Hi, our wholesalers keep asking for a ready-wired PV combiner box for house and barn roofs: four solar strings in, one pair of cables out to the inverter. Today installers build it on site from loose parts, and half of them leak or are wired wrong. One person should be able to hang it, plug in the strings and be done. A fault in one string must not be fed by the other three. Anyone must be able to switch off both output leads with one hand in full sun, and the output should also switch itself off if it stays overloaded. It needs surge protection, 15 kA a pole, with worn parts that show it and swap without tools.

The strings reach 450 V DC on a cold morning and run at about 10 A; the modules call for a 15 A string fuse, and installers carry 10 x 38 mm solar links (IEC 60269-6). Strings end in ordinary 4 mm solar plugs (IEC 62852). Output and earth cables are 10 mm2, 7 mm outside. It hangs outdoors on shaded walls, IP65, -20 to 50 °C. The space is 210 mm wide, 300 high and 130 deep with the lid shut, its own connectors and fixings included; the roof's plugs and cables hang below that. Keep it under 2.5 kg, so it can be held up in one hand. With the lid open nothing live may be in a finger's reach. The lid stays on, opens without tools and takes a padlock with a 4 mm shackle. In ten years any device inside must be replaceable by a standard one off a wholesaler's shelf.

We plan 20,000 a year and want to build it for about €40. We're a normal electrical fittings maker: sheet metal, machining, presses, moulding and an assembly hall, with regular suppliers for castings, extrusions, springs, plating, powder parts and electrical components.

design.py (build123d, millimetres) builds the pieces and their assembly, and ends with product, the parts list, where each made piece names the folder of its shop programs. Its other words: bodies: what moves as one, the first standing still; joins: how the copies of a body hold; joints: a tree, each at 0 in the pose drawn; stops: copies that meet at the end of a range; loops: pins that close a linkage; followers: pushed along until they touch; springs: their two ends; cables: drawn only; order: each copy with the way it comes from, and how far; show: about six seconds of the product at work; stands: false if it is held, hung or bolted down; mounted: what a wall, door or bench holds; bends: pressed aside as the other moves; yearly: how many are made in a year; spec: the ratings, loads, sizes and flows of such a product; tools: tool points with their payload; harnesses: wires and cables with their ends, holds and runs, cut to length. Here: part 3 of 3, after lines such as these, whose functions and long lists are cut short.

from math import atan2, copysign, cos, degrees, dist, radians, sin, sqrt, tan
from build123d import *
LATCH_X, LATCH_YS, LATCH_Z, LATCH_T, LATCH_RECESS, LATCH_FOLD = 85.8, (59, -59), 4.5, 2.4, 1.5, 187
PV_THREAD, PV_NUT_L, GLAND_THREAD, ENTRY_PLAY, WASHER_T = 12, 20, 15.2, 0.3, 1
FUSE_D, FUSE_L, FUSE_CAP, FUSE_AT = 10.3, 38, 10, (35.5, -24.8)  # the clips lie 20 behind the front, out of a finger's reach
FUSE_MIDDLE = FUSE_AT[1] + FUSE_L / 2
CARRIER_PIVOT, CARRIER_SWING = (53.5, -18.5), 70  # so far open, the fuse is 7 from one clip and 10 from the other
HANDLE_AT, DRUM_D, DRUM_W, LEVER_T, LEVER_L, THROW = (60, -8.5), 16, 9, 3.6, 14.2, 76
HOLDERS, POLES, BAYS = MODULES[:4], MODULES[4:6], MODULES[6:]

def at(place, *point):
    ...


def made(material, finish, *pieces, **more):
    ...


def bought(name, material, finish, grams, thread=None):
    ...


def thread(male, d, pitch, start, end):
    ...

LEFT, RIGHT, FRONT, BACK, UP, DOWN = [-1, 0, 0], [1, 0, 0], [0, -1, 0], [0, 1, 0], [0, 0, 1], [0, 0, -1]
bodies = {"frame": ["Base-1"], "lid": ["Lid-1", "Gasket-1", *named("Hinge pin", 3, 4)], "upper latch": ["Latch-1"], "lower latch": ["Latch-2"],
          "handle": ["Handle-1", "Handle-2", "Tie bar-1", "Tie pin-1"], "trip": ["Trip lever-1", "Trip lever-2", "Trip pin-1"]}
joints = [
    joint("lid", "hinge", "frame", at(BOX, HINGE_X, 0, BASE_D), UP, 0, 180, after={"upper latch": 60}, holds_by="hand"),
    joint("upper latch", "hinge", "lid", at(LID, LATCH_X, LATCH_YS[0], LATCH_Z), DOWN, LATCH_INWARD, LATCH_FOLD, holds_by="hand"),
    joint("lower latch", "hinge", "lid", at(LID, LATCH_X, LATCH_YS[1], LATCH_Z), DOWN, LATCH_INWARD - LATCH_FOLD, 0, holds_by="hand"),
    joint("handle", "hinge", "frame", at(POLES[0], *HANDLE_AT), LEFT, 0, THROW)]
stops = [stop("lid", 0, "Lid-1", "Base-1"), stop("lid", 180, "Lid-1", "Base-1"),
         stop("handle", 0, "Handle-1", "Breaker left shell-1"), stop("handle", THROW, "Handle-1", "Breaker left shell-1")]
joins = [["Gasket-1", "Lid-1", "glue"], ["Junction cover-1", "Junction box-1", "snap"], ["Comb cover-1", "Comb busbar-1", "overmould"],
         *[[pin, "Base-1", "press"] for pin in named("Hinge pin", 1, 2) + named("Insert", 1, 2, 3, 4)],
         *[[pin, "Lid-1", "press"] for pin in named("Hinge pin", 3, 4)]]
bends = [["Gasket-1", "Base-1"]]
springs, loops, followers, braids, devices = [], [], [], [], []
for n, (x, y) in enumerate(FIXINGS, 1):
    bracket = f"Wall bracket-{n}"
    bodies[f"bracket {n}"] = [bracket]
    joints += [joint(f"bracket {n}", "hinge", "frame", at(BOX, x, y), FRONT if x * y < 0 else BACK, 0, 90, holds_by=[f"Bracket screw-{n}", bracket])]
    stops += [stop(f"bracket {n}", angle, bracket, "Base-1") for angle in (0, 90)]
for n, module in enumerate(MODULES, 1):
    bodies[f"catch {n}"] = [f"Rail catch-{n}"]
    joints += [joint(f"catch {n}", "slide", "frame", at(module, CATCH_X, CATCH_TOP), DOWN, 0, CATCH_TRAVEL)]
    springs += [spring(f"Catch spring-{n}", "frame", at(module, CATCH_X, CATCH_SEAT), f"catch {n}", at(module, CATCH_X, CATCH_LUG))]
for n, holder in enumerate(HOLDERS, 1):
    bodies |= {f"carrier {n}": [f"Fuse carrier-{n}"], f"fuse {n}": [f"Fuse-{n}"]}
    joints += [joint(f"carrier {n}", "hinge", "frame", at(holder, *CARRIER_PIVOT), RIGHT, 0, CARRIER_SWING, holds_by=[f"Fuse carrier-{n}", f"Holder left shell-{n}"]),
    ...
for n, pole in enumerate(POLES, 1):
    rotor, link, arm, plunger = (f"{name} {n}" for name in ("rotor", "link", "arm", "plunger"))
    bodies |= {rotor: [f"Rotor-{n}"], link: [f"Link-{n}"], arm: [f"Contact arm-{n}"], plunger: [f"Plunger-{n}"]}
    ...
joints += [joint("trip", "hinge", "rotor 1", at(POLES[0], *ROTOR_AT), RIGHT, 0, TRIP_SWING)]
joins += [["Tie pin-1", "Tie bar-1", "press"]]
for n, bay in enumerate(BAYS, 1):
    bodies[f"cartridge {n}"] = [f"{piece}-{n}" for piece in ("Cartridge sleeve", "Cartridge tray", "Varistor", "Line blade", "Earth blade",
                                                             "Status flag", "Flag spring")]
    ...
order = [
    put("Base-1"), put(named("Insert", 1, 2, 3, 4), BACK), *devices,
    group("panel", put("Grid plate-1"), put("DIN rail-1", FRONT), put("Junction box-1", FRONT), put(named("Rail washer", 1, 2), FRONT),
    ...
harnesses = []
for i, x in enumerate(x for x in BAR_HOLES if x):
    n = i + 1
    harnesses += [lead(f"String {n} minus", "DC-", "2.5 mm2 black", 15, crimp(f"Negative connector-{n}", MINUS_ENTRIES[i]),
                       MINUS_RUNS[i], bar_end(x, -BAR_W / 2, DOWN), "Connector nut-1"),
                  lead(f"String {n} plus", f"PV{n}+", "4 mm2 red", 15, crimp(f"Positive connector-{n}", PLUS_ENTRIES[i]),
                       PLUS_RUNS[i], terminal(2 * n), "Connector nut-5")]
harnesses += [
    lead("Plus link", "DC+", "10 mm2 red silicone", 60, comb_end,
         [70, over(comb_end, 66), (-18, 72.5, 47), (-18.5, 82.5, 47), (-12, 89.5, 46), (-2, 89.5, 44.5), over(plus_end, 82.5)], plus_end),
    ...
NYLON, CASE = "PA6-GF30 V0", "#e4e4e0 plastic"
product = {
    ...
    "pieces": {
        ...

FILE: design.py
        **made("steel DC01", "zinc steel", "DIN rail", "Terminal cage", "Wall bracket"),
        **made("steel DC01", "nickel", "Yoke", "Arc plate"),
        **made("PA6 V0", "#b4b2ae plastic", "Junction box", "Junction cover"),
        **made("brass C360", "tin", "Negative bar"),
        **made("PA6 V0", "#8d6238 plastic", "Comb cover"),
        **made("copper ETP", "tin", "Comb busbar", "Earth blade"),
        **made("copper ETP", "silver", "Line strip", "Arc runner", "Load strip", "Fixed contact", "Contact arm"),
        **made("copper ETP", "copper", "Trip coil"),
        **made("beryllium copper", "tin", "Line blade", flexible=True),
        **made(NYLON, CASE, "Holder left shell", "Holder right shell", "Fuse carrier", "Rail catch", "Breaker left shell", "Breaker right shell",
               "Rotor", "Trip pin", "Chute cheek"),
        **made("PA6 V0", CASE, "Coil tube"),
        **made(NYLON, "#f58438 plastic", "Handle", "Tie bar"),
        **made(NYLON, "#35933f plastic", "Trip lever", "Status flag"),
        **made(NYLON, "#c8141e plastic", "Surge left shell", "Surge frame", "Surge right shell"),
        **made("PA6 V0", "#c8141e plastic", "Cartridge sleeve", "Cartridge tray"),
        **made("phosphor bronze", "tin", "Fuse clip", "Lower fuse clip", flexible=True),
        **made("brass C260", "tin", "Surge clip", "Earth bridge", flexible=True),
        **made("bimetal strip steel", "steel", "Bimetal"),
        **made("silver contact AgSnO2", "silver", "Contact tip"),
        **made("cold-heading steel C10C", "zinc steel", "Plunger"),
        **made("stainless steel 304", "stainless steel", "Link"),
        **made("spring steel", "zinc steel", "Catch spring", "Flag spring", "Contact spring", "Plunger spring", "Return spring"),
        "Positive connector": bought("PV panel connector MC4, pin, M12, 1000 V 30 A", "PC", "black plastic", 9, thread(True, PV_THREAD, 1.5, [0, 0, 0], [0, 0, -18])),
        "Negative connector": bought("PV panel connector MC4, socket, M12, 1000 V 30 A", "PC", "black plastic", 8, thread(True, PV_THREAD, 1.5, [0, 0, 0], [0, 0, -18])),
        "Connector nut": bought("ribbed cap nut M12 x 1.5", "PC", "black plastic", 3, thread(False, PV_THREAD, 1.5, [0, 0, 0], [0, 0, 16])),
        "Connector washer": bought("sealing washer 12 x 16 x 1", "rubber EPDM", "black rubber", 0.1),
        "Gland": bought("cable gland PG9, 4 to 8 mm, IP68", "PA6", "white plastic", 7, thread(True, GLAND_THREAD, 1.41, [0, 0, 0], [0, 0, -10])),
        "Gland nut": bought("locknut PG9", "PA6", "white plastic", 1, thread(False, GLAND_THREAD, 1.41, [0, 0, 0], [0, 0, 5])),
        "Gland washer": bought("sealing washer PG9", "rubber EPDM", "black rubber", 0.1),
        "Fuse": bought("fuse link gPV 10x38, 1000 V DC 15 A, loss 2.8 W", "ceramic steatite", "white plastic", 8),
        "Varistor": bought("varistor disc 34 x 34, epoxy coated, 500 V DC 40 kA", "ceramic ZnO varistor", "#3a62b0 paint", 24),
        **{f"{colour.title()} twin ferrule": bought("insulated twin ferrule 2 x 10 mm2", "copper", f"{colour} plastic", 2) for colour in ("red", "black")},
        "Link ferrule": bought("bare ferrule 10 mm2 x 12", "copper", "tin", 0.3),
        "Terminal screw": {"bought": "ISO7045 M5x10"},
        "Bracket screw": {"bought": "ISO7045 M5x10", "finish": "stainless steel"},
        "Bar screw": {"bought": "ISO4026 M4x8"},
        "Main bar screw": {"bought": "ISO4026 M6x8"},
        "Rail washer": {"bought": "ISO7089 M4"},
        "Tapping screw": {"bought": "TAPPING 3.5x9.5"},
        "Insert": {"bought": "INSERT M5x8"},
        "Hinge pin": bought("knurled pin 2.5 x 38", "stainless steel 304", "stainless steel", 1.5),
        "Tie pin": bought("knurled pin 1.5 x 32", "stainless steel 304", "stainless steel", 0.4),
        "Calibration screw": {"bought": "ISO4026 M3x5"},  # sealed with lacquer once the pole is set
        "Calibration nut": {"bought": "ISO4032 M3"},
        "Pivot pin": {"bought": "ISO2338 2x16"},
        "Short rivet": {"bought": "RIVET 2x15"},
        "Long rivet": {"bought": "RIVET 2x32.8"},  # both rivets are ordered to length, named by their grip and drawn as set
        # One on each outer side of the breaker, north outward: the fields are opposed, as the two currents are
        "Magnet": bought("block magnet 30 x 15 x 2, N35SH, 150 C", "magnet NdFeB", "nickel", 6.8),
    },
    "bodies": bodies, "joints": joints, "stops": stops, "loops": loops, "followers": followers, "springs": springs, "cables": braids,
    "bends": bends, "joins": joins, "order": order, "harnesses": harnesses,
    "stands": False, "mounted": ["Base-1"],
    "show": [{"move": {"carrier 2": CARRIER_SWING, "cartridge 2": 25}, "seconds": 1}, {"move": {"carrier 2": 0, "cartridge 2": 0}, "seconds": 1},
             {"move": {"handle": THROW, "upper latch": 60, "lower latch": 60 - LATCH_FOLD}, "seconds": 1},
             {"move": {"lid": 180}, "seconds": 1.6}, {"move": {"upper latch": 0, "lower latch": -LATCH_FOLD}, "seconds": 0.6}],
    # At the full 60 A the shut box stands about 40 K over the air; above 40 C of air it is run at less
    "spec": {"volts": 500, "amps": 60, "hz": 0, "ka": 6, "watts_lost": 25, "ip": 65, "use": "outdoor", "celsius": [-30, 70],
             "mates": [["DIN rail-1", "DIN rail"], ["Holder left shell-1", "DIN foot", at(HOLDERS[0], 0, 0, 3), FRONT],
                       ["Breaker left shell-1", "DIN foot", at(POLES[0], 0, 0, 3), FRONT], ["Surge left shell-1", "DIN foot", at(BAYS[0], 0, 0, 3), FRONT],
                       ["Fuse-1", "fuse 10x38"], ["Fuse clip-1", "holder 10x38", at(HOLDERS[0], FUSE_AT[0], FUSE_MIDDLE), UP],
                       ["Comb busbar-1", "comb"], ["Holder left shell-2", "comb terminal"],
                       ["Positive connector-1", "PV male"], ["Negative connector-1", "PV female"]],
             "swap": {"pull": FRONT, "grip": "Cartridge sleeve-1", "live": False, "tools": False},
             "work": [{"drive": "handle", "by": "finger", "out": "rotor 1", "travel": 24}]},
}
